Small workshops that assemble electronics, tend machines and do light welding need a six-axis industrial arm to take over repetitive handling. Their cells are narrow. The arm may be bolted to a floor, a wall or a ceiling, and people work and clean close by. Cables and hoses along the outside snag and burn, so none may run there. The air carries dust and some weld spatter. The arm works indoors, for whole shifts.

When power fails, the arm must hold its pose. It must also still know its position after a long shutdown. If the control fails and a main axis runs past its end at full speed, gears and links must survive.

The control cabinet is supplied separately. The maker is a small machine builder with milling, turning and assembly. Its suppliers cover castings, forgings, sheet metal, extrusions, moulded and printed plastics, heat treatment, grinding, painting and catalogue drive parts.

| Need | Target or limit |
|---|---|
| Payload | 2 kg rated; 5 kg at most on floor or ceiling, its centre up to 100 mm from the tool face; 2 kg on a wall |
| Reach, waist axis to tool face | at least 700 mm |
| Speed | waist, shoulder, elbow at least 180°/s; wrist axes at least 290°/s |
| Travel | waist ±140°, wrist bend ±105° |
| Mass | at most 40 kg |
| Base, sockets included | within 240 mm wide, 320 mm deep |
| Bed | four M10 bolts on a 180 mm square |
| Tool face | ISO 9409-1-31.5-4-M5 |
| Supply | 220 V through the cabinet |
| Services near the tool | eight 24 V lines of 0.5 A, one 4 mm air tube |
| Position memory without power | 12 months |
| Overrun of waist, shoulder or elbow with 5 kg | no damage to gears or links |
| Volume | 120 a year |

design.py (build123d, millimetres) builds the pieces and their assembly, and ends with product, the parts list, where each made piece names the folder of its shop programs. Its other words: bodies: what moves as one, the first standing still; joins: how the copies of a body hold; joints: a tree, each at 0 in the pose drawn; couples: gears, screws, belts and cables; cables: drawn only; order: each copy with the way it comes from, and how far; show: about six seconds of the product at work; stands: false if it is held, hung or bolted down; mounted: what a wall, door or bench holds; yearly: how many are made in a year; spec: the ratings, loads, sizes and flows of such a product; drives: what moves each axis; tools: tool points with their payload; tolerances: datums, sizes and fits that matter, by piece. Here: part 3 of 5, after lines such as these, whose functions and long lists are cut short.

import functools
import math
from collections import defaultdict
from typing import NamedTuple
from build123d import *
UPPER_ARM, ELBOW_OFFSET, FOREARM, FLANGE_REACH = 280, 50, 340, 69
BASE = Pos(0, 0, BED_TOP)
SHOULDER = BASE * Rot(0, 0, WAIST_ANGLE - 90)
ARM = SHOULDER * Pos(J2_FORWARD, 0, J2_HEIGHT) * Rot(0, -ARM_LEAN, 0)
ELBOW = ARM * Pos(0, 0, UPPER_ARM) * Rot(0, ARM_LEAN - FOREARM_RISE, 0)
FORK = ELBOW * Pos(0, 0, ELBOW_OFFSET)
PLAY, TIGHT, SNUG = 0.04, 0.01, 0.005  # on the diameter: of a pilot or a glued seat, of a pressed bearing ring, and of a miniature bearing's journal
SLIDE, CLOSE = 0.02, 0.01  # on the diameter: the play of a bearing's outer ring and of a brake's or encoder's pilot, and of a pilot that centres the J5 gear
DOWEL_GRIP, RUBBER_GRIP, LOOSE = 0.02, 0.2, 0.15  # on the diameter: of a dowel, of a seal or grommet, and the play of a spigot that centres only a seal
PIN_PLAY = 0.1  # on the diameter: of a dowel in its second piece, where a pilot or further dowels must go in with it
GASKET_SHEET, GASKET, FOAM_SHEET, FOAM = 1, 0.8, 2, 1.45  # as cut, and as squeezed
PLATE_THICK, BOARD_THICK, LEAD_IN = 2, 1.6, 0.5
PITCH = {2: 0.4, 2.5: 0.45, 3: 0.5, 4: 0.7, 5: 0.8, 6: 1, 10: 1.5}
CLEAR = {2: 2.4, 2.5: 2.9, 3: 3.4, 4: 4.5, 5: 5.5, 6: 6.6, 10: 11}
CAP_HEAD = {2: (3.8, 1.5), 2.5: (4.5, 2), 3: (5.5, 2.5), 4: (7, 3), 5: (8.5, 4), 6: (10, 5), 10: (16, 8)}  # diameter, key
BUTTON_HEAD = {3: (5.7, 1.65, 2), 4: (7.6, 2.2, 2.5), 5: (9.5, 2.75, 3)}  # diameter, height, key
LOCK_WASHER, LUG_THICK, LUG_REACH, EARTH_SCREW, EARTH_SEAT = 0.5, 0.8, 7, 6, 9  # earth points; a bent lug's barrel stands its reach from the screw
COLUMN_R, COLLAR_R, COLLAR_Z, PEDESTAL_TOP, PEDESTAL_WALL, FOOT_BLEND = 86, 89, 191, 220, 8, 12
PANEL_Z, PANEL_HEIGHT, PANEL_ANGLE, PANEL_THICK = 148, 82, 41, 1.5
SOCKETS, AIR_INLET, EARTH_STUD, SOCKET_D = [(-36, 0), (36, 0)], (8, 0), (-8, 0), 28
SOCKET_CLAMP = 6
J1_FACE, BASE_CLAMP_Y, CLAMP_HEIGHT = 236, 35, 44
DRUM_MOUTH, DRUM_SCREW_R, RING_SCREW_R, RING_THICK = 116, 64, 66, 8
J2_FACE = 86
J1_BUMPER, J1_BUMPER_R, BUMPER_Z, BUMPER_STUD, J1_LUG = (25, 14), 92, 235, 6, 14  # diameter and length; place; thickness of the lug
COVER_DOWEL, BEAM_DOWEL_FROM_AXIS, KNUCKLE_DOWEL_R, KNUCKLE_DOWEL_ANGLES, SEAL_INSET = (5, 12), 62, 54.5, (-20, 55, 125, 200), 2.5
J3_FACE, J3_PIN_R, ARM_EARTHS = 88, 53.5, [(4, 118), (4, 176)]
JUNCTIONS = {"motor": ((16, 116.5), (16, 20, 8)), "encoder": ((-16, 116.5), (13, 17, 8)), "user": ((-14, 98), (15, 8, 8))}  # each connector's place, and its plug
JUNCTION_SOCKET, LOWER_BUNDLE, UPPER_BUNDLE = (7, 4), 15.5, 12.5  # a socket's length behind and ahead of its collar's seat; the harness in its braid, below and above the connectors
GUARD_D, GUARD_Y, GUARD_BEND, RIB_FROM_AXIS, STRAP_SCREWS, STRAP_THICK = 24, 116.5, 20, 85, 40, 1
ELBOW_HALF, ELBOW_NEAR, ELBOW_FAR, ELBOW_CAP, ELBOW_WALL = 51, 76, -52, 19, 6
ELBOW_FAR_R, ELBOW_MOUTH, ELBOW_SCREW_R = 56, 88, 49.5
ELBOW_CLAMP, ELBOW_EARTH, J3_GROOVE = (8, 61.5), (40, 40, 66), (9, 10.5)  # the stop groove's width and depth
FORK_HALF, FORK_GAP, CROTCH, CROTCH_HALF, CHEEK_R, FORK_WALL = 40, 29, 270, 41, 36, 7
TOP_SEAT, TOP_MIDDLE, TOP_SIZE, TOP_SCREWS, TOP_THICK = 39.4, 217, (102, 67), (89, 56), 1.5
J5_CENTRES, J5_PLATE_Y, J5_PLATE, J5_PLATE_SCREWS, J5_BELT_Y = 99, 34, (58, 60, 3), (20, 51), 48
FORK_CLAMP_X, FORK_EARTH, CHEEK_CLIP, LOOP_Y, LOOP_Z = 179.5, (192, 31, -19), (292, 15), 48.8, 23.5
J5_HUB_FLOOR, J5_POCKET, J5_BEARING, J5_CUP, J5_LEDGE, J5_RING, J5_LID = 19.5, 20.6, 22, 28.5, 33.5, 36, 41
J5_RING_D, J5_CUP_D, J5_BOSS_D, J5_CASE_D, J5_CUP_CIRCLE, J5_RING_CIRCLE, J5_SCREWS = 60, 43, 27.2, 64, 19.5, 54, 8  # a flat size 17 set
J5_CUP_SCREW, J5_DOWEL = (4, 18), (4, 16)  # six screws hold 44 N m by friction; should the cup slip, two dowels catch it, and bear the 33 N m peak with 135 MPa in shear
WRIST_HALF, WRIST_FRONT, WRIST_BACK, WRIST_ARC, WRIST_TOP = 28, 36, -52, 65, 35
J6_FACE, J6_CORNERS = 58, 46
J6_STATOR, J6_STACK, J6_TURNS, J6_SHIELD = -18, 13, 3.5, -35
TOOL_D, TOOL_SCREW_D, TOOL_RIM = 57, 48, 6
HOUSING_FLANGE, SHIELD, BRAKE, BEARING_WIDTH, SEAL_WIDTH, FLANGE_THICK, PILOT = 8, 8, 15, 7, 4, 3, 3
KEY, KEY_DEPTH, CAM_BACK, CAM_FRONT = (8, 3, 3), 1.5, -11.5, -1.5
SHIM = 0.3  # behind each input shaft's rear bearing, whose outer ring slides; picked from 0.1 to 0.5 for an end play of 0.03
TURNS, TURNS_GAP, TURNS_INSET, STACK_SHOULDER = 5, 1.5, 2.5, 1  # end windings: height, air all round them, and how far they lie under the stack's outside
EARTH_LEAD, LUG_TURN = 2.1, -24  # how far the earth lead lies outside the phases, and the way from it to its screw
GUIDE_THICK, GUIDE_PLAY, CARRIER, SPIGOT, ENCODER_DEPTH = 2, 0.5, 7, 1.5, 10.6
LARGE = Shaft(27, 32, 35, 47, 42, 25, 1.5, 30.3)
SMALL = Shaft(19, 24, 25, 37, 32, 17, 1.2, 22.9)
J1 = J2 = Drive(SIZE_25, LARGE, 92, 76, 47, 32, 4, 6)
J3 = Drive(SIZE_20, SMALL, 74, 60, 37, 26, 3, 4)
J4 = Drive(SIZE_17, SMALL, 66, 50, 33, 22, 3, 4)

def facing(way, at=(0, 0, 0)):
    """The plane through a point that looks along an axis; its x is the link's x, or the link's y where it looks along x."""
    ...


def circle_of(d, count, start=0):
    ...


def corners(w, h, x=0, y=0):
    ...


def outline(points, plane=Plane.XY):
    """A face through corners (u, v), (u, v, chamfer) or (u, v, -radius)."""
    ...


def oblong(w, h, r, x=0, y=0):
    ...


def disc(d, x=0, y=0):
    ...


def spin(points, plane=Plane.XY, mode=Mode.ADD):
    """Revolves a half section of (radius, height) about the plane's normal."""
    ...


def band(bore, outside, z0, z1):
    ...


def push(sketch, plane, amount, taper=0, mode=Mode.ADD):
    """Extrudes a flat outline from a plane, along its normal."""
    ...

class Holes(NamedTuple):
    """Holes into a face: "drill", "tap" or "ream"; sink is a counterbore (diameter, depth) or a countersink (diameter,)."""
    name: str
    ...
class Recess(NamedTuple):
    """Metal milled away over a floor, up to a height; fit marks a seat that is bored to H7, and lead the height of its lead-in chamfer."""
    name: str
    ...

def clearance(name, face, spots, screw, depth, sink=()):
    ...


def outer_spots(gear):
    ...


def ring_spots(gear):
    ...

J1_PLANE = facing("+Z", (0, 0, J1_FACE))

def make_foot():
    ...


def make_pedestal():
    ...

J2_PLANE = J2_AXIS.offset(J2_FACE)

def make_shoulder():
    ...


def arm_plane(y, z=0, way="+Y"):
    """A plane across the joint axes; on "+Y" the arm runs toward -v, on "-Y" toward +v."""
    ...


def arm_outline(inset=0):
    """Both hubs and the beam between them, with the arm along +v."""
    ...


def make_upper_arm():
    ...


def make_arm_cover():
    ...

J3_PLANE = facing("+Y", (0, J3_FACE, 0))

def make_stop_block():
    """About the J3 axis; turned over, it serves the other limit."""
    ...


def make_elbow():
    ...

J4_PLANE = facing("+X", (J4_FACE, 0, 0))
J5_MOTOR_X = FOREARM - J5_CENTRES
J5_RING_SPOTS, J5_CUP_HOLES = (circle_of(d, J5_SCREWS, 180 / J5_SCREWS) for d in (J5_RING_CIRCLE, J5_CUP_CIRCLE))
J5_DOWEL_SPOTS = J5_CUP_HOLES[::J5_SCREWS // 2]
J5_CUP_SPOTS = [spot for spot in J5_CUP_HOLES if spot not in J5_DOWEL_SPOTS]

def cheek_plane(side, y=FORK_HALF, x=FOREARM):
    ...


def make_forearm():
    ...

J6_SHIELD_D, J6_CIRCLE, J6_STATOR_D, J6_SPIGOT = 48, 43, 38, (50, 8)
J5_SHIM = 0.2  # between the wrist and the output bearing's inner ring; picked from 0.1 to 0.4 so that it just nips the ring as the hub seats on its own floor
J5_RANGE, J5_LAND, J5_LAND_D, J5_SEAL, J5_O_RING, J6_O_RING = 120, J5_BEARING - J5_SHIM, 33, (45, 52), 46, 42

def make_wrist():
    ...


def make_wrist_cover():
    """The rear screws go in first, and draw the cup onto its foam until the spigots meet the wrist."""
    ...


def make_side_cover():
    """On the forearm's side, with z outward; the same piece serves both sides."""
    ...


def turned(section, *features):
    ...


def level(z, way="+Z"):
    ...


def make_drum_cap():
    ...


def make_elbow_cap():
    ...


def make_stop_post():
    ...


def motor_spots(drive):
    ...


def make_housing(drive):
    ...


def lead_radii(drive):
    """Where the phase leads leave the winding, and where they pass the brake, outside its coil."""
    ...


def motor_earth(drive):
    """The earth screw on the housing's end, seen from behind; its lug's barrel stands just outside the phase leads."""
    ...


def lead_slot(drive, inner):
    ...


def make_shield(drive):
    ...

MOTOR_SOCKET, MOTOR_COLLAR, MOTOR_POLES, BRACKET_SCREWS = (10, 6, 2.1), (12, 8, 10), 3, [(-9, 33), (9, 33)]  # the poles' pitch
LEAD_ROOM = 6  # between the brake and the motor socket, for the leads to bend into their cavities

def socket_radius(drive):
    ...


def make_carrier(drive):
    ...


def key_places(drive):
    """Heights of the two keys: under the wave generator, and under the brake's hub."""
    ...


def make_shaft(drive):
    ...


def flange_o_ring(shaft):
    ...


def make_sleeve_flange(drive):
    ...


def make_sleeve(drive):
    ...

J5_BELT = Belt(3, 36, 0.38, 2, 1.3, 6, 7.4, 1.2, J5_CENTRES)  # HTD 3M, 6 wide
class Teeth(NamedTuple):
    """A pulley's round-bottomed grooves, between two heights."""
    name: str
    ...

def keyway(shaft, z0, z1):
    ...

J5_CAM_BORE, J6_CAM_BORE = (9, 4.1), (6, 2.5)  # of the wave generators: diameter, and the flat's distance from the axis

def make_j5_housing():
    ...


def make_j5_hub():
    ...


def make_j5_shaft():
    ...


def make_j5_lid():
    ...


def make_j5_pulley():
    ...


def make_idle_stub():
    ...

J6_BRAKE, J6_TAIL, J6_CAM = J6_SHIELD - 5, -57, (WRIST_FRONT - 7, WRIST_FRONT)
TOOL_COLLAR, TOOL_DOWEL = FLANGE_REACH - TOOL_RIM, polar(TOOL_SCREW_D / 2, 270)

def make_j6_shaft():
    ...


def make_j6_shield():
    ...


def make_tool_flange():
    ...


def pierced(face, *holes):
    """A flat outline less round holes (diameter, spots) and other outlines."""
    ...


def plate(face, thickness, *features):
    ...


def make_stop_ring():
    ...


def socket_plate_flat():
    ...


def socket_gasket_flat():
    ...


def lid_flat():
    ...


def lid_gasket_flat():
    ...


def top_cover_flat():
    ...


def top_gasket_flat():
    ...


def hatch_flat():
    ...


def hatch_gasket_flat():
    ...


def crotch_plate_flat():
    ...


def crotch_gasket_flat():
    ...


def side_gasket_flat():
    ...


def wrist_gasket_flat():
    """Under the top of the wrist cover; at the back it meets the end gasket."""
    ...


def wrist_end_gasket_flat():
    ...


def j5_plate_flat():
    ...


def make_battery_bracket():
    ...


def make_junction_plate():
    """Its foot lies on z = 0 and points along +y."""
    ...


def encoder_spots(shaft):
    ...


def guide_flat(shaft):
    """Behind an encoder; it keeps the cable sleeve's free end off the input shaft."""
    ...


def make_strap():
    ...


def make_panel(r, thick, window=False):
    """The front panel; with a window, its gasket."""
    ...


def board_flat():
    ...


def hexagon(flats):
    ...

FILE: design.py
def make_screw(kind, d, length):
    tip, (head, key) = [(0, -length), (d / 2, -length, 0.12 * d)], CAP_HEAD[d]
    if kind == "Cap":
        section, top = [*tip, (d / 2, 0), (head / 2, 0), (head / 2, d, 0.1 * d), (0, d)], d
    elif kind == "Button":
        head, top, key = BUTTON_HEAD[d]
        section = [*tip, (d / 2, 0), (head / 2, 0), (head / 2, 0.15 * top), (0.45 * head, 0.42 * top), (0.2 * head, top), (0, top)]
    else:
        section, top, key = [*tip, (d / 2, 0), (0, 0)], 0, d / 2
    with BuildPart() as screw:
        spin(section)
        push(hexagon(key * 0.98), level(top, "-Z"), 0.39 * d, mode=Mode.SUBTRACT)
    return screw.part


def make_dowel(d, length):
    return turned([(0, 0), (d / 2, 0, 0.4), (d / 2, length, 0.4), (0, length)])


def make_nut(d, flats, thick):
    return plate(pierced(hexagon(flats), (d, [(0, 0)])), thick)


def make_standoff(d, flats, length, male):
    with BuildPart() as standoff:
        extrude(hexagon(flats), length)
        spin([(0, -male), (d / 2, -male, 0.3), (d / 2, 0), (0, 0)])
        spin(band(0, d, length - min(length - 1, 12), length), mode=Mode.SUBTRACT)
    return standoff.part


def make_bearing(bore, outside, width, outer):
    split, land = (bore + 0.317 * (outside - bore)) / 2, (outside - 0.29 * (outside - bore)) / 2
    balls = [(split + 0.05 * outer + rise * (land - split), width * share) for rise, share in ((0, 0.3), (0.3, 0.5), (0, 0.7))]
    if not outer:
        return turned([(bore / 2, 0), (split, 0), *balls, (split, width), (bore / 2, width)])
    return turned([(split + 0.05, 0.3), (land, 0.3), (land, 0), (outside / 2, 0), (outside / 2, width), (land, width), (land, width - 0.3), (split + 0.05, width - 0.3), *balls[::-1]])


def make_lip_seal(bore, outside, width):
    lip, case = bore / 2, outside / 2
    return turned([(lip + 0.6, 0), (case, 0), (case, width), (case - 1, width), (case - 1, 1), (lip + 1.4, 1), (lip + 0.8, width - 0.5), (lip - 0.4, width - 1)])


def make_o_ring(bore, cord):
    with BuildPart() as ring:
        Torus((bore + cord) / 2, cord / 2)
    return ring.part


def make_arm_seal():
    path = arm_outline(SEAL_INSET).outer_wire()
    with BuildPart() as seal:
        with BuildSketch(Plane(path @ 0, z_dir=path % 0)):
            Circle(0.5)
        sweep(path=path)
    return seal.part


def make_grommet(seat):
    """Its head lies on z = 0, and is no wider than the sleeve; its skirt runs down into the bore."""
    bore, skirt = seat / 2 - 0.6, (seat + RUBBER_GRIP) / 2
    return turned([(bore, 1, -0.8), (seat / 2 + 1, 1), (seat / 2 + 1, 0), (skirt, 0), (skirt, -14), (bore, -14, -0.5)])


def make_circlip(shaft):
    with BuildPart() as clip:
        revolve(Rot(0, 0, 190) * outline(band(shaft.groove, shaft.seat + 5, 0, shaft.clip), Plane.XZ), Axis.Z, 340)
    return clip.part


def make_key():
    return plate(oblong(KEY[1], KEY[0], KEY[1] / 2 - 0.01), KEY[2])


def gear_o_rings(gear):
    """Bores of the O-rings in the output face and in the flexspline's flange."""
    return gear.cup + 3, gear.ring + 5


def o_ring_groove(bore, z, way):
    return Recess("groove", level(z, way).offset(-0.78), pierced(disc(bore + 2.4), (bore - 0.4, [(0, 0)])), 1)


def make_circular_spline(gear):
    return turned([(gear.cup / 2 + 0.25, 0), (gear.ring / 2, 0, 0.4), (gear.ring / 2, -gear.ring_thick), (gear.cup / 2 + 0.25, -gear.ring_thick)],
                  clearance("screws", level(0), ring_spots(gear), gear.screw, gear.ring_thick), o_ring_groove(gear_o_rings(gear)[0], 0, "+Z"))


def make_flexspline(gear):
    cup, back, pilot = gear.cup / 2, -gear.length, gear.ring / 2 + 1
    return turned([(cup - 0.7, -0.5), (cup, -0.5), (cup, back + 3), (gear.outer / 2, back + 3), (gear.outer / 2, back), (pilot, back), (pilot, back + 2.3), (cup - 0.7, back + 2.3)],
                  clearance("screws", level(back, "-Z"), outer_spots(gear), gear.screw, 3), o_ring_groove(gear_o_rings(gear)[1], back, "-Z"))


def make_wave_generator(gear, shaft):
    rim, bore, back = gear.cup / 2 - 0.75, shaft.seat / 2, -gear.ring_thick
    race = [(rim - 4, CAM_FRONT), (rim - 4, CAM_FRONT - 1), (rim - 1.2, CAM_FRONT - 1), (rim - 1.2, CAM_FRONT)]
    return turned([(bore, CAM_FRONT), *race, (rim, CAM_FRONT), (rim, back), (bore + 4, back), (bore + 4, CAM_BACK), (bore, CAM_BACK)], keyway(shaft, CAM_BACK, CAM_FRONT))


def raceway(gear, gap):
    r, middle = gear.ring / 2 + gap, (1 - gear.length - gear.ring_thick) / 2
    return [(r, middle - 2.5 - gap / 2), (r + 2.5 + gap / 2, middle), (r, middle + 2.5 + gap / 2)]


def make_output_inner(gear):
    top, back, bore = -gear.ring_thick, 4 - gear.length, gear.cup / 2 + 1.5
    return turned([(bore, back), (gear.ring / 2, back), *raceway(gear, 0), (gear.ring / 2, top), (bore, top)], Holes("screws", level(top), ring_spots(gear), "tap", gear.screw, 9))


def make_output_outer(gear):
    top, back, bore = -gear.ring_thick - 1, 3 - gear.length, gear.ring / 2 + 0.04
    return turned([(bore, back), *raceway(gear, 0.04), (bore, top - 3), (bore + 3, top - 3), (bore + 3, top), (gear.outer / 2, top, 0.3), (gear.outer / 2, back)],
                  clearance("screws", level(top), outer_spots(gear), gear.screw, top - back))


def make_output_seal(gear):
    return make_lip_seal(gear.ring, gear.ring + 6.08, 3)


def make_stator(outside, rotor, z0, z1, turns=TURNS):
    """The laminated stack from z0 to z1, with the end windings on both its faces."""
    bore, r, crown = rotor / 2 + 0.5, outside / 2, outside / 2 - TURNS_INSET
    return turned([(bore, z0), (bore + 1, z0), (bore + 1, z0 - turns, -1.5), (crown, z0 - turns, -1.5), (crown, z0), (r, z0),
                   (r, z1), (crown, z1), (crown, z1 + turns, -1.5), (bore + 1, z1 + turns, -1.5), (bore + 1, z1), (bore, z1)])


def stack_span(drive):
    return drive.seat - TURNS_GAP - TURNS - drive.stack, drive.seat - TURNS_GAP - TURNS


# Every connector that carries 220 V is of another size than any that carries low voltage, so that neither latches into the other
MOTOR_PLUG, ENCODER_PLUG, PLUG_GRIP, NOSE_SHARE = (11, 7, 8), (5.5, 3.5, 4), 0.04, 3 / 8  # a plug's body; its nose's length, as a share of the body's


def plug_nose(body, grip=0):
    wide, thick, long = body
    w, h = wide - NOSE_SHARE * long + grip, thick - 0.325 * long + grip
    return outline([(w / 2, h / 2, 0.15 * long), (-w / 2, h / 2), (-w / 2, -h / 2), (w / 2, -h / 2)])


def plug_socket(face, body):
    return Recess("socket", face.offset(-NOSE_SHARE * body[2]), plug_nose(body), NOSE_SHARE * body[2])


def make_plug(body):
    with BuildPart() as plug:
        extrude(oblong(*body[:2], 0.8), body[2])
        push(plug_nose(body, PLUG_GRIP), level(-NOSE_SHARE * body[2]), NOSE_SHARE * body[2])
    return plug.part


def make_panel_socket(shank, behind, collar, plug):
    """A socket on flying leads, latched in a window; its collar stands on z = 0, and the plug comes from +z."""
    with BuildPart() as socket:
        push(oblong(shank[0] + PLUG_GRIP, shank[1] + PLUG_GRIP, shank[2]), level(-behind), behind)
        extrude(oblong(*collar[:2], 0.8), collar[2])
        plug_socket(level(collar[2]), plug).cut()
    return socket.part


def encoder_socket(shaft):
    """A quarter turn from the motor's socket; z = 0 is the back of the brake."""
    return Plane((-shaft.seat / 2 - 9, 0, -ENCODER_DEPTH - 3), (0, 1, 0), (0, 0, -1))


def make_brake(drive):
    """Centring recesses in both faces; screw holes and the lead notch lie in the rim, outside coil and armature."""
    bore, slot, r, top, back = drive.shaft.seat / 2 + 3.5, drive.stator / 2 - 6, drive.housing / 2 - 0.5, drive.back, drive.back - BRAKE
    pilot, deep, below = (drive.pilot + SLIDE) / 2, SPIGOT + 0.2, level(top, "-Z")
    return turned([(bore, top - deep), (pilot, top - deep), (pilot, top), (r, top), (r, back, 0.5), (pilot, back), (pilot, back + deep), (bore, back + deep),
                   (bore, top - 6.7), (slot, top - 6.7), (slot, top - 4.3), (bore, top - 4.3)],
                  clearance("screws", level(top), motor_spots(drive), drive.screw, BRAKE), Recess("lead notch", below, lead_slot(drive, lead_radii(drive)[1] - 1.5), BRAKE))


def make_brake_disc(drive):
    bore, r, top, back = drive.shaft.seat / 2, drive.stator / 2 - 6.5, drive.end + 1.5 - BEARING_WIDTH, drive.back - BRAKE - 0.5
    return turned([(bore, top), (bore + 3, top), (bore + 3, drive.back - 4.5), (r, drive.back - 4.5), (r, drive.back - 6.5), (bore + 3, drive.back - 6.5), (bore + 3, back), (bore, back)],
                  keyway(drive.shaft, back, top))


def make_encoder_ring(shaft):
    """z = 0 is the back of the brake."""
    bore = shaft.seat / 2
    return turned([(bore, -0.5), (bore + 4, -0.5), (bore + 4, -7), (bore + 6, -7), (bore + 6, -8), (bore, -8)],
                  Holes("set screw", facing("+X", (bore + 4, 0, -3.8)), [(0, 0)], "tap", 3, 5, True))


def make_encoder_board(shaft):
    """z = 0 is the back of the brake; its rim is the pilot."""
    r, socket = shaft.seat / 2 + 12, encoder_socket(shaft)
    with BuildPart() as board:
        spin(band(shaft.sleeve + 3, 2 * r, -ENCODER_DEPTH, -9))
        spin(band(2 * r - 11, 2 * r, -9, SPIGOT - CARRIER))
        push(oblong(14, 10, 1, 0, -r), level(-11), 6, mode=Mode.SUBTRACT)
        push(oblong(7, 4.5, 0.5), socket.offset(-3), 3)
        plug_socket(socket, ENCODER_PLUG).cut()
        clearance("screws", level(0), encoder_spots(shaft), 2.5, ENCODER_DEPTH).cut()
    return board.part

class Servo(NamedTuple):
    """A flange servo motor with brake and encoder; z = 0 is its flange."""
    frame: float
    pilot: float
    circle: float
    shaft: float
    nose: float
    ends: tuple  # of the stator, the brake and the encoder
    flat: float  # where the pulley's set screw bears

    def plug(self, k):
        return facing("-X", (-self.frame / 2, 0, self.ends[0] + 8 if k == 0 else (self.ends[1] + self.ends[2]) / 2))


J5_SERVO = Servo(40, 30, 46, 8, 18, (-44, -66, -80), 6.3)


def make_servo_case(servo, k):
    top, back = (0, *servo.ends)[k], servo.ends[k]
    with BuildPart() as case:
        push(outline([(*p, servo.frame / (20, 8, 6)[k]) for p in corners(servo.frame, servo.frame)]), level(back), top - back)
        if k == 0:
            spin(band(0, servo.pilot, 0, 2.5))
            spin(band(0, servo.frame / 2 + 1, back + 6, -8), mode=Mode.SUBTRACT)
            Holes("screws", level(0), circle_of(servo.circle, 4, 45), "tap", 4, 9).cut()
        spin(band(0, servo.shaft + 0.08, max(back, servo.ends[1] - 7), 3), mode=Mode.SUBTRACT)
        if k != 1:
            plug_socket(servo.plug(k), ENCODER_PLUG if k else MOTOR_PLUG).cut()
    return case.part


def make_servo_rotor(servo):
    r, rotor, back = servo.shaft / 2, servo.frame / 4, servo.ends[0] + 6.1
    return turned([(0, servo.nose), (r, servo.nose, 0.4), (r, -8.1), (rotor, -8.1), (rotor, back), (r, back), (r, servo.ends[1] - 6), (0, servo.ends[1] - 6)],
                  Recess("flat", facing("+X", (r - 0.5, 0, servo.flat)), oblong(12, 6, 1), 1))


def make_motor_pulley(servo, belt, middle):
    """A stock pulley with two flanges; middle is the belt's height over the motor's flange."""
    bore, hub, half, flange = servo.shaft / 2, servo.shaft / 2 + 5, belt.track / 2, belt.rim + belt.back + 0.8
    low, high, thick = middle - half, middle + half, belt.pitch / 6
    return turned([(bore, servo.flat - 2.6), (hub, servo.flat - 2.6), (hub, low - thick), (flange, low - thick), (flange, low), (belt.rim, low), (belt.rim, high),
                   (flange, high), (flange, high + thick), (bore, high + thick)],
                  Teeth("teeth", belt, low, high), Holes("set screw", facing("+X", (hub, 0, servo.flat)), [(0, 0)], "tap", 3, 6, True))


def make_belt(belt):
    """Round two pulleys, the second along +x."""
    with BuildPart() as loop:
        with BuildSketch(Plane.XY.offset(-belt.width / 2)):
            with Locations((belt.centres / 2, 0)):
                SlotCenterToCenter(belt.centres, 2 * (belt.rim + belt.back))
                SlotCenterToCenter(belt.centres, 2 * belt.rim + 0.02, mode=Mode.SUBTRACT)
                with GridLocations(belt.pitch, 2 * belt.rim - belt.groove + belt.depth, int(belt.centres / belt.pitch) - 5, 2):
                    Circle(belt.groove / 2 - 0.1)
        extrude(amount=belt.width)
    return loop.part


def make_flat_ring():
    return turned(band(J5_CUP_D + 0.5, J5_RING_D, J5_RING, J5_LID), clearance("screws", level(J5_LID), J5_RING_SPOTS, 3, J5_LID - J5_RING))


def make_flat_cup():
    r, boss = J5_CUP_D / 2, J5_BOSS_D / 2
    return turned([(5.5, J5_CUP), (r, J5_CUP), (r, J5_LID - 0.3), (r - 0.5, J5_LID - 0.3), (r - 0.5, J5_CUP + 0.5), (boss, J5_CUP + 0.5), (boss, J5_CUP + 2), (5.5, J5_CUP + 2)],
                  clearance("screws", level(J5_CUP + 2), J5_CUP_SPOTS, J5_CUP_SCREW[0], 2), Holes("dowels", level(J5_CUP + 2), J5_DOWEL_SPOTS, "drill", J5_DOWEL[0] + PIN_PLAY, 2, True))


def make_small_cam(z0, z1, bore, cup):
    r, flat, rim = bore[0] / 2, bore[1] + PLAY / 2, cup / 2 - 0.55
    with BuildPart() as cam:
        spin([(r, z0), (rim, z0), (rim, z1), (rim - 1, z1), (rim - 1, z1 - 0.8), (rim - 4, z1 - 0.8), (rim - 4, z1), (r, z1)])
        push(outline(corners(2, 2 * r, flat + 1)), level(z0), z1 - z0)
    return cam.part


J6_RING_FRONT = J6_FACE - 5.5


def make_j6_gear_case():
    """The circular spline with its square flange and the outer ring of the output bearing."""
    back, pilot = WRIST_FRONT - J6_SPIGOT[1], J6_SPIGOT[0] / 2 - 0.02
    with BuildPart() as case:
        push(oblong(2 * WRIST_HALF, 2 * WRIST_HALF, 3), level(WRIST_FRONT), 5)
        spin([(0, back), (pilot, back, 0.4), (pilot, WRIST_FRONT + 1), (TOOL_D / 2 - 0.6, WRIST_FRONT + 1), (TOOL_D / 2 - 0.6, WRIST_FRONT + 5), (TOOL_D / 2, WRIST_FRONT + 6),
              (TOOL_D / 2, J6_RING_FRONT, 0.4), (0, J6_RING_FRONT)])
        spin([(0, back), (18.25, back), (18.25, J6_RING_FRONT - 8.04), (22.04, J6_RING_FRONT - 8.04), (22.04, J6_RING_FRONT - 2.96), (20.04, J6_RING_FRONT - 2.96),
              (20.04, J6_RING_FRONT), (0, J6_RING_FRONT)], mode=Mode.SUBTRACT)
        clearance("screws", level(WRIST_FRONT + 5), corners(J6_CORNERS, J6_CORNERS), 4, 5).cut()
    return case.part


def make_j6_gear_output():
    """The flexspline with the inner ring of the output bearing and the output face."""
    rear, face = J6_CAM[0], J6_RING_FRONT + 0.5
    return turned([(17.5, rear), (18, rear), (18, J6_RING_FRONT - 8), (22, J6_RING_FRONT - 8), (22, J6_RING_FRONT - 3), (20, J6_RING_FRONT - 3), (20, face), (TOOL_D / 2, face, 0.3),
                   (TOOL_D / 2, J6_FACE, 0.3), (12, J6_FACE), (12, J6_FACE - 2.5), (0, J6_FACE - 2.5), (0, J6_RING_FRONT - 5), (17.5, J6_RING_FRONT - 5)],
                  Holes("screws", level(J6_FACE), circle_of(TOOL_SCREW_D, 6), "tap", 3, J6_FACE - face, True), Holes("dowel", level(J6_FACE), [TOOL_DOWEL], "drill", 3 + PIN_PLAY, J6_FACE - face, True))


J6_ENCODER, J6_ENCODER_SCREWS = J6_BRAKE - 12, [(-12, 0), (12, 0)]
J6_MOTOR_SOCKET, J6_ENCODER_SOCKET = facing("+Z", (0, 23, J6_SHIELD + 8)), facing("+Y", (0, 13, J6_ENCODER - 4.25))


def make_j6_stator():
    with BuildPart() as stator:
        add(make_stator(J6_STATOR_D, 21, J6_STATOR - J6_STACK, J6_STATOR, J6_TURNS))
        push(oblong(10.6, 9.5, 0.5, 0, -1.25), J6_MOTOR_SOCKET.offset(-5), 5)
        plug_socket(J6_MOTOR_SOCKET, MOTOR_PLUG).cut()
    return stator.part


def make_j6_brake():
    return turned([(6.5, J6_BRAKE), (23.5, J6_BRAKE), (23.5, J6_ENCODER, 0.4), (6.5, J6_ENCODER), (6.5, J6_BRAKE - 4.2), (17, J6_BRAKE - 4.2), (17, J6_BRAKE - 2.3), (6.5, J6_BRAKE - 2.3)],
                  clearance("screws", level(J6_BRAKE), circle_of(J6_CIRCLE, 4, 45), 2.5, 12), Holes("encoder screws", level(J6_ENCODER, "-Z"), J6_ENCODER_SCREWS, "tap", 2, 5))


def make_j6_brake_disc():
    with BuildPart() as hub:
        spin([(3.52, J6_BRAKE + 1), (5, J6_BRAKE + 1), (5, J6_BRAKE - 2.5), (16.5, J6_BRAKE - 2.5), (16.5, J6_BRAKE - 4), (6, J6_BRAKE - 4), (6, J6_BRAKE - 9), (3.52, J6_BRAKE - 9)])
        push(outline(corners(1, 4, 3.52)), level(J6_BRAKE - 9), 7.5)
    return hub.part


def make_j6_magnet():
    return turned([(3.52, J6_ENCODER - 0.5), (6, J6_ENCODER - 0.5), (6, J6_TAIL - 0.8), (0, J6_TAIL - 0.8), (0, J6_TAIL), (3.52, J6_TAIL)])


def make_j6_encoder():
    with BuildPart() as board:
        spin(band(0, 30, J6_ENCODER - 8.1, J6_ENCODER - 6.5))
        for spot in J6_ENCODER_SCREWS:
            spin(band(0, 4.4, J6_ENCODER - 6.5, J6_ENCODER), Plane((*spot, 0)))
        push(oblong(8, 5, 0.5, 0, 10.5), level(J6_ENCODER - 6.5), 4.5)
        plug_socket(J6_ENCODER_SOCKET, ENCODER_PLUG).cut()
        clearance("screws", level(J6_ENCODER), J6_ENCODER_SCREWS, 2, 8.1).cut()
    return board.part


def make_bulkhead(d, collar, proud, bore, clamp, passage):
    """A panel socket or air fitting: its collar lies on z = 0, and its thread and cable clamp run down."""
    tail = [(d / 2 - 0.7, -9), (d / 2 - 0.7, -9 - clamp)] * bool(clamp)
    return turned([(bore / 2, proud), (collar / 2 - 1, proud, 0.5), (collar / 2 - 1, 2), (collar / 2, 2), (collar / 2, 0), (d / 2, 0), (d / 2, -9, 0.4), *tail,
                   (passage / 2, -9 - clamp), (passage / 2, 1), (bore / 2, 1)])


def make_clamp(bore, height, offset):
    """A stand-off with a latching, rubber-lined ring at its tip; the harness runs along y."""
    ring = facing("+Y", (offset, 0, height))
    with BuildPart() as clamp:
        spin(band(0, 8, 0, height + 3 if offset else height))
        spin(band(0, bore + 4, -3, 3), ring)
        spin(band(0, bore, -5, 5), ring, Mode.SUBTRACT)
        Holes("screw", level(0, "-Z"), [(0, 0)], "tap", 4, 10).cut()
    return clamp.part


CLIP_BORE, CLIP_THICK = 6.6, 0.8


def make_clip():
    """A P-clip; the leads run along x."""
    reach, r = LOOP_Z - CHEEK_CLIP[1], CLIP_BORE / 2 + CLIP_THICK
    with BuildPart() as clip:
        extrude(pierced(oblong(7, reach + 4, 1, 0, reach / 2 - 2), (3.2, [(0, 0)])), CLIP_THICK, dir=(0, 0, 1))
        spin(band(CLIP_BORE, 2 * r, -3.5, 3.5), facing("+X", (0, reach, r + 0.1)))
    return clip.part


def lug_tongue(screw, width):
    with BuildSketch() as tongue:
        Circle(screw)
        Rectangle(LUG_REACH, width, align=(Align.MAX, Align.CENTER))
        Circle(screw / 2 + 0.15, mode=Mode.SUBTRACT)
    return tongue.face()


def make_bent_lug(screw, barrel, length):
    """The ring lies on z = 0; the barrel, toward -x, stands up from it."""
    with BuildPart() as lug:
        extrude(lug_tongue(screw, barrel[0] - 0.4), LUG_THICK)
        extrude(oblong(*barrel, barrel[0] / 2 - 0.1, -LUG_REACH), length)
    return lug.part


def make_straight_lug(screw, barrel, length):
    with BuildPart() as lug:
        extrude(lug_tongue(screw, barrel[0] - 1.4), LUG_THICK)
        spin(band(0, barrel[0], -length, 0), lug_mouth(make_straight_lug, barrel, length))
    return lug.part


def lug_mouth(maker, barrel, length):
    if maker is make_bent_lug:
        return Plane((-LUG_REACH, 0, length), (0, 1, 0), (0, 0, 1))
    return facing("-X", (2.5 - LUG_REACH - length, 0, barrel[0] / 2 - 0.1))


def make_bumper(d, length):
    return turned([(0, -BUMPER_STUD), (3, -BUMPER_STUD, 0.5), (3, 0), (d / 2, 0), (d / 2, length, -1.5), (0, length)])


def make_guard():
    """From a joint's axis (z) round into the upper arm (x)."""
    start, end = 25, RIB_FROM_AXIS + 9
    with BuildPart() as guard:
        with BuildLine(Plane.XZ) as path:
            bend = CenterArc((GUARD_BEND, GUARD_Y - GUARD_BEND), GUARD_BEND, 180 - start, start - 90)
            Line(bend @ 1, (end, GUARD_Y))
        with BuildSketch(Plane(path.line @ 0, z_dir=path.line % 0)):
            Circle(GUARD_D / 2)
            Circle(GUARD_D / 2 - 1.2, mode=Mode.SUBTRACT)
        sweep()
        for x in (RIB_FROM_AXIS - 8, RIB_FROM_AXIS + 6):
            spin(band(GUARD_D - 1, GUARD_D + 3, x, x + 2), facing("+X", (0, 0, GUARD_Y)))
    return guard.part


# ---------------------------------------------------------------- parts list
PIECES, SHAPES = {}, {}
WHITE, ORANGE = "#eeeeea paint", "#d98419 paint"
CAST, BAR, SHEET, SHAFT_STEEL, MILD, RUBBER = "aluminium A356", "aluminium 6061-T6", "aluminium 5052-H32", "alloy steel 42CrMo4", "mild steel S235", "rubber NBR"
STOP_STEEL = "structural steel S355"


def made(name, material, finish, maker, *sizes, same_as=None):
    PIECES[name] = {"folder": (same_as or name).lower().replace(" ", "_"), "material": material, "finish": finish}
    SHAPES[name] = functools.cache(lambda: maker(*sizes))


def bought(name, order, maker, *sizes, **facts):
    PIECES[name] = {"bought": order, **facts}
    SHAPES[name] = functools.cache(lambda: maker(*sizes))


def thread(d, start, end, male=False, pitch=None):
    return {"male": male, "d": d, "pitch": pitch or PITCH[d], "from": list(start), "to": list(end)}


def tapped(d, face, spots, depth):
    return [thread(d, face.from_local_coords((x, y, 0)), face.from_local_coords((x, y, -depth))) for x, y in spots]


def flat_plate(flat, thickness, *sizes):
    return plate(flat(*sizes), thickness)


made("Foot", MILD, WHITE, make_foot)
made("Pedestal", CAST, WHITE, make_pedestal)
made("Stop post", STOP_STEEL, "zinc steel", make_stop_post)
made("Panel", SHEET, WHITE, make_panel, COLUMN_R + FOAM, PANEL_THICK)
made("Panel gasket", "foam", "#d8d8d4 rubber", make_panel, COLUMN_R, FOAM_SHEET, True)
made("Socket plate", SHEET, WHITE, flat_plate, socket_plate_flat, PLATE_THICK)
made("Battery bracket", "steel DC01", "zinc steel", make_battery_bracket)
made("Battery board", "FR4", "green plastic", flat_plate, board_flat, BOARD_THICK)
made("Shoulder", CAST, WHITE, make_shoulder)
made("Shoulder lid", SHEET, WHITE, flat_plate, lid_flat, PLATE_THICK)
made("Stop ring", STOP_STEEL, WHITE, make_stop_ring)
made("Drum cap", BAR, WHITE, make_drum_cap)
made("Upper arm", CAST, WHITE, make_upper_arm)
made("Arm cover", CAST, ORANGE, make_arm_cover)
made("Cable strap", "steel DC01", "zinc steel", make_strap)
made("Connector plate", "steel DC01", "zinc steel", make_junction_plate)
made("Elbow", CAST, WHITE, make_elbow)
made("Stop block", SHAFT_STEEL, "blackened steel", make_stop_block)
made("Elbow cap", BAR, WHITE, make_elbow_cap)
made("Elbow hatch", SHEET, WHITE, flat_plate, hatch_flat, TOP_THICK)
made("Forearm", CAST, WHITE, make_forearm)
made("Side cover", "PA12", WHITE, make_side_cover)
made("Top cover", SHEET, WHITE, flat_plate, top_cover_flat, TOP_THICK)
made("Crotch plate", SHEET, WHITE, flat_plate, crotch_plate_flat, TOP_THICK)
made("J5 motor plate", MILD, "zinc steel", flat_plate, j5_plate_flat, J5_PLATE[2])
made("J5 bearing housing", SHAFT_STEEL, "blackened steel", make_j5_housing)
made("J5 hub", SHAFT_STEEL, "blackened steel", make_j5_hub)
made("J5 shaft", SHAFT_STEEL, "steel", make_j5_shaft)
made("J5 gear lid", BAR, "aluminium", make_j5_lid)
made("J5 pulley", BAR, "aluminium", make_j5_pulley)
made("Idle stub", SHAFT_STEEL, "blackened steel", make_idle_stub)
made("Wrist", BAR, WHITE, make_wrist)
made("Wrist cover", "PA12", WHITE, make_wrist_cover)
made("J6 shaft", SHAFT_STEEL, "steel", make_j6_shaft)
made("J6 end shield", BAR, "aluminium", make_j6_shield)
made("Tool flange", SHAFT_STEEL, "blackened steel", make_tool_flange)
for name, flat in (("Socket", socket_gasket_flat), ("Lid", lid_gasket_flat), ("Hatch", hatch_gasket_flat), ("Top", top_gasket_flat),
                   ("Crotch", crotch_gasket_flat), ("Side", side_gasket_flat), ("Wrist", wrist_gasket_flat)):
    made(f"{name} gasket", RUBBER, "#d8d8d4 rubber", flat_plate, flat, GASKET_SHEET)
made("Wrist end gasket", "foam", "#d8d8d4 rubber", flat_plate, wrist_end_gasket_flat, FOAM_SHEET)

# Ratio and grams of the gear; watts and grams of the motor. Gears, frameless motors, brakes and encoders have the sizes of their class, and are bored to order.
# J1 and J2 are one and the same cartridge
DRIVES = {"J1": (J1, 100, 1450, 600, 860), "J2": (J2, 100, 1450, 600, 860), "J3": (J3, 100, 870, 300, 460), "J4": (J4, 80, 620, 200, 290)}
STEEL, RUBBER_PART = {"material": "steel", "finish": "steel"}, {"material": RUBBER, "finish": "black rubber"}
BLACK, COPPER, GREEN = {"material": "steel", "finish": "blackened steel"}, {"material": "copper", "finish": "copper"}, {"material": "FR4", "finish": "green plastic"}


def list_bearing(name, order, bore, outside, width, **facts):
    for ring in ("inner", "outer"):
        bought(f"Bearing {name} {ring}", order, make_bearing, bore, outside, width, ring == "outer", **facts)


def list_seal(bore, outside, width):
    bought(f"Lip seal {bore}", f"radial shaft seal {bore}x{outside}x{width} NBR", make_lip_seal, bore, outside + RUBBER_GRIP, width, **RUBBER_PART)


def list_shim(bore, seat, thick=SHIM):
    bought(f"Shim {seat}", f"bearing shim {bore}x{seat - 0.2:g}x{thick}", turned, band(bore, seat - 0.2, 0, thick), **STEEL)


def list_o_ring(bore, cord):
    bought(f"O-ring {bore:g}x{cord}", f"ORING {bore:g}x{cord}", make_o_ring, bore, cord)


for joint, (drive, ratio, grams, watts, motor_grams) in DRIVES.items():
    gear, shaft, size = drive.gear, drive.shaft, f"size {drive.gear.size}"
    unit = f"strain wave reducer {size}, {ratio}:1, hat type, keyed bore {shaft.seat}, with sealed crossed roller output bearing"
    twin = "J2" if joint == "J1" else joint
    made(f"{joint} housing", BAR, "aluminium", make_housing, drive, same_as=f"{twin} housing")
    made(f"{joint} shaft", SHAFT_STEEL, "steel", make_shaft, drive, same_as=f"{twin} shaft")
    made(f"{joint} cable sleeve", BAR, "aluminium", make_sleeve, drive, same_as=f"{twin} cable sleeve")
    made(f"End shield {size}", BAR, "aluminium", make_shield, drive)
    made(f"Encoder carrier {size}", BAR, "aluminium", make_carrier, drive)
    made(f"Sleeve guide {shaft.sleeve}", "brass C260", "brass", flat_plate, guide_flat, GUIDE_THICK, shaft)
    made(f"Sleeve flange {size}", BAR, "aluminium", make_sleeve_flange, drive)
    bought(f"Circular spline {size}", unit, make_circular_spline, gear, grams=round(0.16 * grams), **STEEL)
    bought(f"Flexspline {size}", unit, make_flexspline, gear, grams=round(0.1 * grams), **STEEL)
    bought(f"Wave generator {size}", unit, make_wave_generator, gear, shaft, grams=round(0.09 * grams), **STEEL)
    bought(f"Output bearing outer {size}", unit, make_output_outer, gear, grams=round(0.38 * grams), **BLACK)
    bought(f"Output bearing inner {size}", unit, make_output_inner, gear, grams=round(0.26 * grams), **STEEL,
           threads=tapped(gear.screw, level(-gear.ring_thick), ring_spots(gear), 9))
    bought(f"Output seal {size}", unit, make_output_seal, gear, grams=3, **RUBBER_PART)
    bought(f"Circlip {shaft.seat}", f"circlip DIN 471 {shaft.seat}x{shaft.clip}", make_circlip, shaft, material="spring steel", finish="blackened steel", flexible=True)
    list_shim(shaft.seal, shaft.bearing)
    for bore in (*gear_o_rings(gear), flange_o_ring(shaft)):
        list_o_ring(bore, 1)
    for bore in (shaft.seat, shaft.journal):
        list_seal(bore, shaft.seal, SEAL_WIDTH)
    motor = f"frameless servo motor {drive.stator} mm, 200 V {watts} W, with flying leads"
    brake = f"spring-applied hollow brake {drive.housing - 1} mm, {watts / 250:g} N m, 24 V 8 W, with flying leads"
    encoder = f"hollow absolute encoder {shaft.seat} mm, 19 bit multi-turn, 5 V, with temperature sensor"
    bought(f"{joint} stator", motor, make_stator, drive.stator, drive.rotor, *stack_span(drive), grams=round(0.8 * motor_grams), **COPPER)
    bought(f"{joint} rotor", motor, turned, band(shaft.journal + 2.4 + PLAY, drive.rotor, *stack_span(drive)), grams=round(0.2 * motor_grams), **BLACK)
    bought(f"{joint} brake", brake, make_brake, drive, grams=round(0.06 * drive.housing ** 2), **BLACK)
    bought(f"{joint} brake disc", brake, make_brake_disc, drive, grams=drive.stator - 15, **STEEL)
    bought(f"Encoder ring {shaft.seat}", encoder, make_encoder_ring, shaft, grams=shaft.seat, **STEEL, threads=tapped(3, facing("+X", (shaft.seat / 2 + 4, 0, -3.8)), [(0, 0)], 4))
    bought(f"Encoder board {shaft.seat}", encoder, make_encoder_board, shaft, grams=12, **GREEN)

J5_MOTOR = "AC servo motor 40 frame, 200 V 50 W 3000 rpm, 6000 at most, shaft 8x18, tapped flange, 24 V brake, 17 bit absolute encoder with temperature sensor"
bought("J5 stator", J5_MOTOR, make_servo_case, J5_SERVO, 0, grams=281, **BLACK, threads=tapped(4, level(0), circle_of(J5_SERVO.circle, 4, 45), 9))
bought("J5 brake", J5_MOTOR, make_servo_case, J5_SERVO, 1, grams=125, **STEEL)
bought("J5 encoder", J5_MOTOR, make_servo_case, J5_SERVO, 2, grams=26, material="PBT-GF30", finish="#a82820 plastic")
bought("J5 rotor", J5_MOTOR, make_servo_rotor, J5_SERVO, grams=88, **STEEL)
bought("J5 motor pulley", f"timing pulley HTD 3M, {J5_BELT.teeth} teeth, bore {J5_SERVO.shaft}, {J5_BELT.track} between flanges", make_motor_pulley, J5_SERVO, J5_BELT, J5_BELT_Y - J5_PLATE_Y, material=BAR, finish="aluminium",
       threads=tapped(3, facing("+X", (J5_SERVO.shaft / 2 + 5, 0, J5_SERVO.flat)), [(0, 0)], 5))
bought("J5 belt", f"timing belt HTD {2 * J5_CENTRES + J5_BELT.pitch * J5_BELT.teeth}-3M-6", make_belt, J5_BELT, material="rubber CR", finish="black rubber")

J5_GEAR, J6_GEAR = "strain wave reducer size 17, 100:1, flat component set, D bore 9", "strain wave reducer size 14, 50:1, flanged, D bore 6, with sealed crossed roller output bearing"
J6_MOTOR, J6_BRAKE_UNIT = "frameless servo motor 38 mm, 200 V 50 W", "spring-applied brake 47 mm, 0.2 N m, 24 V 5 W"
J6_ENCODER_UNIT = "on-axis absolute encoder, 17 bit multi-turn, 5 V, with temperature sensor"
bought("J5 circular spline", J5_GEAR, make_flat_ring, grams=48, **STEEL)
bought("J5 flexspline", J5_GEAR, make_flat_cup, grams=16, **STEEL)
bought("J5 wave generator", J5_GEAR, make_small_cam, J5_RING, J5_LID - 0.5, J5_CAM_BORE, J5_CUP_D, grams=36, **STEEL)
bought("J6 circular spline", J6_GEAR, make_j6_gear_case, grams=220, material="steel", finish="chrome")
bought("J6 flexspline", J6_GEAR, make_j6_gear_output, grams=160, material="steel", finish="chrome", threads=tapped(3, level(J6_FACE), circle_of(TOOL_SCREW_D, 6), 5))
bought("J6 wave generator", J6_GEAR, make_small_cam, *J6_CAM, J6_CAM_BORE, 36, grams=40, **STEEL)
bought("J6 stator", J6_MOTOR, make_j6_stator, grams=72, **COPPER)
bought("J6 rotor", J6_MOTOR, turned, band(9.6 + PLAY, 21, J6_STATOR - J6_STACK, J6_STATOR), grams=24, **BLACK)
bought("J6 brake", J6_BRAKE_UNIT, make_j6_brake, grams=110, **BLACK, threads=tapped(2, level(J6_ENCODER, "-Z"), J6_ENCODER_SCREWS, 5))
bought("J6 brake disc", J6_BRAKE_UNIT, make_j6_brake_disc, grams=10, **STEEL)
bought("J6 encoder magnet", J6_ENCODER_UNIT, make_j6_magnet, grams=3, **STEEL)
bought("J6 encoder board", J6_ENCODER_UNIT, make_j6_encoder, grams=5, **GREEN)
list_bearing("6807", "ball bearing 6807-2RS 35x47x7", LARGE.journal, LARGE.bearing, BEARING_WIDTH, grams=15, **STEEL)
list_bearing("6805", "BEARING 6805", SMALL.journal, SMALL.bearing, BEARING_WIDTH)
list_bearing("6804", "ball bearing 6804-2RS 20x32x7, with contact seals", 20, 32, BEARING_WIDTH, grams=9, **STEEL)
list_bearing("688", "BEARING 688", 8, 16, 5)
list_bearing("688-2RS", "ball bearing 688-2RS 8x16x5, with contact seals", 8, 16, 5, **STEEL)
list_bearing("684", "BEARING 684", 4, 9, 4)
list_bearing("CRBT305", "crossed roller bearing CRBT305 30x41x5", 30, 41, 5, **STEEL)
list_seal(8, 14, 4)
list_seal(*J5_SEAL, SEAL_WIDTH)
list_shim(13, 16)
list_shim(7, 9)
list_shim(30.1, J5_LAND_D, J5_SHIM)
list_o_ring(J5_O_RING, 1)
list_o_ring(J6_O_RING, 1)
CAP_RINGS = {"Drum cap": DRUM_MOUTH - 2.4, "Elbow cap": ELBOW_MOUTH - 2.4}
for bore in CAP_RINGS.values():
    list_o_ring(bore, 1.5)
bought("Arm seal", "O-ring cord 1 NBR, cut to length, ends bonded", make_arm_seal, **RUBBER_PART)
bought("Key", "parallel key DIN 6885 A 3x3x8", make_key, **STEEL)
NYLON = {"material": "PA6", "finish": "#e8e2cc plastic"}
PLUGS = {"Motor plug": (MOTOR_PLUG, "6-pole crimp {} 250 V 7 A"), "Encoder plug": (ENCODER_PLUG, "6-pole miniature crimp {} 50 V 1 A"),
         "Harness motor plug": (JUNCTIONS["motor"][1], "24-pole crimp {} 250 V 7 A"), "Harness encoder plug": (JUNCTIONS["encoder"][1], "26-pole miniature crimp {} 50 V 1 A"),
         "Harness user plug": (JUNCTIONS["user"][1], "12-pole crimp {} 50 V 3 A")}
for name, (body, poles) in PLUGS.items():
    bought(name, f"keyed, latching {poles.format('plug')}", make_plug, body, **NYLON)
    if name != "Encoder plug":
        sizes = (MOTOR_SOCKET, CARRIER - LEAD_ROOM, MOTOR_COLLAR) if body == MOTOR_PLUG else ((*body[:2], 0.8), JUNCTION_SOCKET[0], (body[0] + 1, body[1] + 1, JUNCTION_SOCKET[1]))
        bought(name.replace("plug", "socket"), f"keyed, latching {poles.format('socket')}, for a panel of 1", make_panel_socket, *sizes, body, **NYLON)
bought("Bumper", f"urethane buffer {J1_BUMPER[0]}x{J1_BUMPER[1]}, 90 Shore A, on a steel plate with stud M6x{BUMPER_STUD}", make_bumper, *J1_BUMPER, material="TPU", finish="black rubber", grams=16,
       threads=[thread(6, (0, 0, 0), (0, 0, -BUMPER_STUD), True)])
for name, bore, height, aside in (("Base", LOWER_BUNDLE, CLAMP_HEIGHT, 0), ("Elbow", UPPER_BUNDLE, ELBOW_HALF - ELBOW_WALL, ELBOW_CLAMP[1] - ELBOW_OFFSET), ("Forearm", UPPER_BUNDLE, FORK_HALF - FORK_WALL, 0)):
    bought(f"{name} harness clamp", f"rubber-lined harness clamp {bore} on a stand-off M4x{height}", make_clamp, bore, height, aside, material=BAR, finish="aluminium", threads=tapped(4, level(0, "-Z"), [(0, 0)], 10))
for bore in (LOWER_BUNDLE, UPPER_BUNDLE):
    bought(f"Harness bush {bore:g}", f"split rubber cable bush {GUARD_D - 2.2:g}x{bore}x14", turned, band(bore, GUARD_D - 2.4 + RUBBER_GRIP, -7, 7), **RUBBER_PART)
bought("Cable clip", "P-clip 6.6 for M3", make_clip, **NYLON)
bought("Grommet 15", "rubber sleeve grommet for a bore of 15, 15 long", make_grommet, 15, **RUBBER_PART)
bought("Spring guard", "coiled spring cable guard 24x21.6 with clamp ferrule", make_guard, material="stainless spring steel 301", finish="stainless steel", grams=50)
bought("Washer M10", "ISO7089 M10", turned, band(10.5, 20, 0, 2), finish="zinc steel")
bought("Washer M5", "ISO7089 M5", turned, band(5.3, 10, 0, 1), finish="zinc steel")
bought("Washer M3", "ISO7089 M3", turned, band(3.2, 7, 0, 0.5), finish="zinc steel")
bought("Earth stud", "ISO7380 M4x10", make_screw, "Button", 4, 10)
for screw in (3, 4):
    bought(f"Lock washer M{screw}", f"serrated lock washer DIN 6798 M{screw}", turned, band(screw + 0.3, 2 * screw, 0, LOCK_WASHER), **STEEL)
LUGS = {"Earth lug": ("1.5 mm2, bent 90 degrees", make_bent_lug, 4, (3.6, 3.6), 7.8), "Twin earth lug": ("two wires of 1.5 mm2, bent 90 degrees", make_bent_lug, 4, (3.6, 6.1), 7.8),
        "Motor earth lug": ("0.75 mm2, bent 90 degrees", make_bent_lug, 3, (2.6, 2.6), 5), "Wrist earth lug": ("1.5 mm2", make_straight_lug, 3, (3.6, 3.6), 6)}
for name, (wire, maker, screw, *barrel) in LUGS.items():
    bought(name, f"ring cable lug M{screw}, {wire}", maker, screw, *barrel, material="copper", finish="zinc steel")
bought("Nut M4", "ISO4032 M4", make_nut, 4, 7, 3.2)
bought("Dowel 6x16", "ISO2338 6x16", make_dowel, 6, 16)
for d, length in ((3, 8), (4, 12), J5_DOWEL, COVER_DOWEL, (8, 28)):
    bought(f"Dowel {d}x{length}", f"hardened dowel pin ISO 8734 {d}x{length}", make_dowel, d, length, **STEEL)
for name, d, flats, length, male in (("Cover post", 3, 5.5, 10, 9), ("Board post", 3, 5.5, 6, 4)):
    bought(name, f"hex standoff M{d}x{length}, male-female", make_standoff, d, flats, length, male, material="steel", finish="zinc steel",
           threads=[thread(d, (0, 0, 0), (0, 0, -male), True), thread(d, (0, 0, length), (0, 0, length - min(length - 1, 12)))])
for name, order, d, sizes, finish, grams in (
        ("Power socket", "panel socket M28, 26 poles, 250 V 7.5 A, key A, with cable clamp", SOCKET_D, (36, 14, 27, SOCKET_CLAMP, 0), "chrome", 90),
        ("Signal socket", "panel socket M28, 37 poles, 60 V, key B, with cable clamp", SOCKET_D, (36, 14, 27, SOCKET_CLAMP, 0), "chrome", 90),
        ("User socket", "panel socket M12, 12 poles, 30 V 1.5 A, with cap", 12, (18, 4, 1, 0, 0), "white plastic", 14),
        ("Air fitting", "bulkhead push-in fitting M10 for 4 mm tube", 10, (16, 4, 4, 0, 2.5), "white plastic", 12)):
    bought(name, order, make_bulkhead, d, *sizes, material="brass", finish=finish, grams=grams, threads=[thread(d, (0, 0, 0), (0, 0, -9), True, 1)])
    bought(f"Panel nut M{d}", f"panel nut M{d}x1", make_nut, d, d + 4, 3, material="brass", finish="chrome", threads=[thread(d, (0, 0, 3), (0, 0, 0), False, 1)])


# ---------------------------------------------------------------- places, bodies, joins and order of assembly
PLACES, BODIES, JOINS = defaultdict(list), defaultdict(list, base=[]), []
STANDARD = {"Cap": "ISO4762", "Button": "ISO7380", "Set": "ISO4026"}
BRIGHT = ((4, 16), (4, 20), (10, 30))  # cap screws on the outside
FLIP = Rot(180, 0, 0)
# Cap screws in the joints are class 12.9. Every screw, set screws too, goes in with medium thread locker; "glue" is retaining compound


def place(name, body, at):
    PLACES[name].append(at)
    BODIES[body].append(copy := f"{name}-{len(PLACES[name])}")
    return copy


def way(frame, direction=(0, 0, 1)):
    return [round(v, 6) for v in (frame * Pos(*direction)).position - frame.position]


def point(frame, x=0, y=0, z=0):
    return [round(v, 4) for v in (frame * Pos(x, y, z)).position]


def join(a, b, how):
    JOINS.append([a, b, how])


class Bench:
    """The steps that build one assembly, in their order."""

    def __init__(self, name):
        self.name, self.steps = name, []

    def bring(self, copies, frame, direction, travel, **more):
        self.steps.append({"put": list(copies), "from": way(frame, direction), "travel": travel, **more} if self.steps else {"put": list(copies)})
        return copies

    def put(self, name, body, at, direction=(0, 0, 1), travel=60, **more):
        return self.bring([place(name, body, at)], at, direction, travel, **more)[0]

    def each(self, name, body, places, direction=(0, 0, 1), travel=60):
        return self.bring([place(name, body, at) for at in places], places[0], direction, travel)

    def screws(self, kind, d, length, body, places, travel=None):
        bought(name := f"{kind} screw M{d}x{length}", f"{STANDARD[kind]} M{d}x{length}", make_screw, kind, d, length,
               **{"finish": "zinc steel"} if kind == "Button" or (d, length) in BRIGHT else {})
        return self.each(name, body, places, travel=travel or length + 30)

    def bearing(self, size, at, shaft, housing, direction):
        """Both rings; shaft and housing are (body, copy), the copy None where it comes later."""
        rings = self.bring([place(f"Bearing {size} {ring}", seat[0], at) for ring, seat in (("inner", shaft), ("outer", housing))], at, direction, 120)
        for ring, (_, copy) in zip(rings, (shaft, housing)):
            if copy:
                join(ring, copy, "press")
        return rings

    def mount(self, other, frame, direction, travel):
        self.steps.append({"group": other.name, "steps": other.steps})
        self.steps.append({"put": ["@" + other.name], "from": way(frame, direction), "travel": travel})


def spread(frame, spots, z=0):
    return [frame * Pos(x, y, z) for x, y in spots]


def seats(frame, holes, lift=0):
    return [frame * at for at in holes.places(lift)]


UP, DOWN, OUT = (0, 0, 1), (0, 0, -1), (1, 0, 0)
ENDS = {}  # where each cable plugs in or is crimped on


def plug_in(bench, end, name, body, socket, face, **way_in):
    join(bench.put(name, body, face, UP, 12), socket, "press")  # a latch holds it too
    if way_in:
        bench.steps[-1] = {"put": bench.steps[-1]["put"], **way_in}
    ENDS[end] = body, face * Pos(0, 0, PLUGS[name][0][2])

def earth_lug(bench, end, name, body, at, travel=60):
    """A lug on the lock washer that bites into its seat; the barrel lies toward -x."""
    _, maker, screw, *barrel = LUGS[name]
    bench.put(f"Lock washer M{screw}", body, at, travel=travel)
    bench.put(name, body, at * Pos(0, 0, LOCK_WASHER), travel=travel)
    ENDS[end] = body, at * Pos(0, 0, LOCK_WASHER) * lug_mouth(maker, *barrel).location
    return screw


def earth_point(bench, end, name, body, at, travel=60):
    bench.screws("Button", earth_lug(bench, end, name, body, at, travel), EARTH_SCREW, body, [at * Pos(0, 0, LOCK_WASHER + LUG_THICK)], travel)


def cartridge(joint, at, out, fixed, driven):
    """Gear, shaft, motor, brake and encoder of one of the first four joints, built on the bench; out is the output face as it stands."""
    drive, spins, bench = DRIVES[joint][0], f"{joint} input", Bench(f"{joint} drive")
    gear, shaft, size = drive.gear, drive.shaft, f"size {drive.gear.size}"
    bearing = "6807" if shaft is LARGE else "6805"
    housing = bench.put(f"{joint} housing", fixed, at)
    join(bench.put(f"Lip seal {shaft.journal}", fixed, at * Pos(0, 0, drive.front + 1)), housing, "press")
    # Each bearing is pressed on its journal by its inner ring; the outer rings slide in their seats
    spindle = (rotor := Bench(f"{joint} spindle")).put(f"{joint} shaft", spins, at)
    rotor.bearing(bearing, at * Pos(0, 0, drive.seat), (spins, spindle), (fixed, None), UP)
    bench.mount(rotor, at, DOWN, 140)
    join(bench.put(f"{joint} stator", fixed, at, DOWN, 100), housing, "glue")
    join(bench.put(f"{joint} rotor", spins, at, DOWN, 120), spindle, "glue")
    bench.bearing(bearing, at * Pos(0, 0, drive.end + 2 - BEARING_WIDTH), (spins, spindle), (fixed, None), DOWN)
    bench.put(f"Shim {shaft.bearing}", fixed, at * Pos(0, 0, drive.end + 2 - BEARING_WIDTH - SHIM), DOWN)
    earth_point(bench, f"{joint} earth", "Motor earth lug", fixed, at * Pos(0, 0, drive.end) * FLIP * Pos(*motor_earth(drive)) * Rot(0, 0, LUG_TURN))
    bench.put(f"End shield {size}", fixed, at * Pos(0, 0, drive.end), DOWN)
    bench.each("Key", spins, [at * facing("+X", (shaft.seat / 2 - KEY_DEPTH, 0, z)).location for z in key_places(drive)])
    bench.bring([place(f"{joint} brake", fixed, at), place(f"{joint} brake disc", spins, at)], at, DOWN, 60)
    back = at * Pos(0, 0, drive.back - BRAKE)
    bench.put(f"Encoder ring {shaft.seat}", spins, ring := back * Rot(0, 0, 90), DOWN)
    bench.screws("Set", 3, 4, spins, [ring * facing("+X", (shaft.seat / 2 + 4, 0, -3.8)).location])
    carrier = bench.put(f"Encoder carrier {size}", fixed, back, DOWN)
    bench.screws("Cap", drive.screw, drive.bolt, fixed, spread(back * FLIP, motor_spots(drive), CARRIER))
    join(socket := bench.put("Motor socket", fixed, window := back * FLIP * Pos(0, socket_radius(drive), CARRIER), travel=20), carrier, "press")
    board = bench.put(f"Encoder board {shaft.seat}", fixed, back, DOWN)
    bench.put(f"Sleeve guide {shaft.sleeve}", fixed, back * FLIP * Pos(0, 0, ENCODER_DEPTH))
    bench.screws("Cap", 2.5, 12, fixed, spread(back * FLIP, encoder_spots(shaft), ENCODER_DEPTH + GUIDE_THICK))
    plug_in(bench, f"{joint} motor", "Motor plug", fixed, socket, window * Pos(0, 0, MOTOR_COLLAR[2]))
    plug_in(bench, f"{joint} encoder", "Encoder plug", fixed, board, back * encoder_socket(shaft).location)
    small, large = gear_o_rings(gear)
    bench.put(f"O-ring {large}x1", fixed, at * Pos(0, 0, drive.front + 0.28))
    bench.bring([place(f"{part} {size}", body, out if body == driven else at) for part, body in (
        ("Flexspline", fixed), ("Output bearing outer", fixed), ("Output bearing inner", driven), ("Circular spline", driven), ("Wave generator", spins))]
        + [place(f"Output seal {size}", fixed, at * Pos(0, 0, -gear.ring_thick - 1) * FLIP)], at, UP, 60)
    join(bench.put(f"Circlip {shaft.seat}", spins, at * Pos(0, 0, CAM_FRONT)), spindle, "snap")
    bench.put(f"O-ring {small}x1", driven, at * Pos(0, 0, -0.28))
    return bench


def fit_drive(bench, joint, at, fixed, driven):
    gear = DRIVES[joint][0].gear
    bench.mount(cartridge(joint, at, OUTPUTS[joint], fixed, driven), at, UP, 170)
    bench.screws("Cap", gear.screw, gear.bolts[0], fixed, spread(at, outer_spots(gear), -gear.ring_thick - 1))


def close_joint(bench, joint, driven, window=None):
    """The sealed flange, the output screws and the cable sleeve, from inside the driven link; window is the way out sideways, where the link is closed ahead."""
    drive, at, flange = DRIVES[joint][0], OUTPUTS[joint], Bench(f"{joint} flange")
    gear = drive.gear
    disc_copy = flange.put(f"Sleeve flange size {gear.size}", driven, at)
    join(flange.put(f"Lip seal {drive.shaft.seat}", driven, at * Pos(0, 0, 5.5) * FLIP), disc_copy, "press")
    flange.put(f"O-ring {flange_o_ring(drive.shaft)}x1", driven, at * Pos(0, 0, gear.deck + 0.28), DOWN)
    bench.mount(flange, at, UP, 190)
    bench.screws("Cap", gear.screw, gear.bolts[1], driven, spread(at, ring_spots(gear), gear.deck + FLANGE_THICK))
    if window:
        bench.steps[-2:] = [{"put": step["put"], "path": [way(at, (0, 0, rise)), window]} for step, rise in zip(bench.steps[-2:], (12, gear.bolts[1] + 5))]
    join(bench.put(f"{joint} cable sleeve", driven, at, UP, 330), disc_copy, "glue")


def j5_motor():
    bench, at = Bench("J5 motor"), J5_MOTOR_AT
    bench.bring([place(f"J5 {part}", "forearm", at) for part in ("stator", "brake", "encoder")] + [place("J5 rotor", "J5 motor", at)], at, UP, 0)
    bench.put("J5 motor plate", "forearm", at)
    bench.screws("Button", 4, 10, "forearm", spread(at, circle_of(J5_SERVO.circle, 4, 45), J5_PLATE[2]))
    bench.put("J5 motor pulley", "J5 motor", at)
    bench.screws("Set", 3, 5, "J5 motor", [at * facing("+X", (J5_SERVO.shaft / 2 + 4.5, 0, J5_SERVO.flat)).location])
    return bench


def harness_clamp(bench, name, body, at, wall, *path):
    """On the inside of a link's wall, with its screw from outside; path is its way out, in its own frame."""
    bench.steps.append({"put": [place(f"{name} harness clamp", body, at)], "path": [way(at, move) for move in path]})
    bench.screws("Button", 4, 12, body, [at * FLIP * Pos(0, 0, wall)])


def bulkhead(bench, name, d, body, at, thick):
    bench.put(name, body, at)
    bench.put(f"Panel nut M{d}", body, at * Pos(0, 0, -thick - 3), DOWN)


def covered(bench, gasket, cover, body, face, travel=60):
    bench.put(gasket, body, face, travel=travel)
    if isinstance(cover, Bench):
        return bench.mount(cover, face, UP, travel)
    bench.put(cover, body, face * Pos(0, 0, GASKET), travel=travel)


def end_cap(bench, name, body, face, design, length):
    cap, holes = Bench(name), design[2]
    cap.put(name, body, face)
    cap.put(f"O-ring {CAP_RINGS[name]:g}x1.5", body, face * Pos(0, 0, -2.5), DOWN, in_place="opened")
    bench.mount(cap, face, UP, 40)
    bench.screws("Cap", 4 if holes.d == CLEAR[4] else 3, length, body, seats(face, holes, -holes.sink[1]))


J1_AT, J2_AT, J3_AT = BASE * J1_PLANE.location * Rot(0, 0, 180), SHOULDER * J2_PLANE.location, ELBOW * J3_PLANE.location
J4_AT = FORK * J4_PLANE.location * Rot(0, 0, -90)  # its motor's plug lies right behind the hatch
OUTPUTS = {"J1": SHOULDER * J1_PLANE.location, "J2": ARM * arm_plane(J2_FACE).location, "J3": ARM * arm_plane(J3_FACE, UPPER_ARM).location, "J4": J4_AT}
J5_MOTOR_AT = FORK * cheek_plane(1, J5_PLATE_Y, J5_MOTOR_X).location
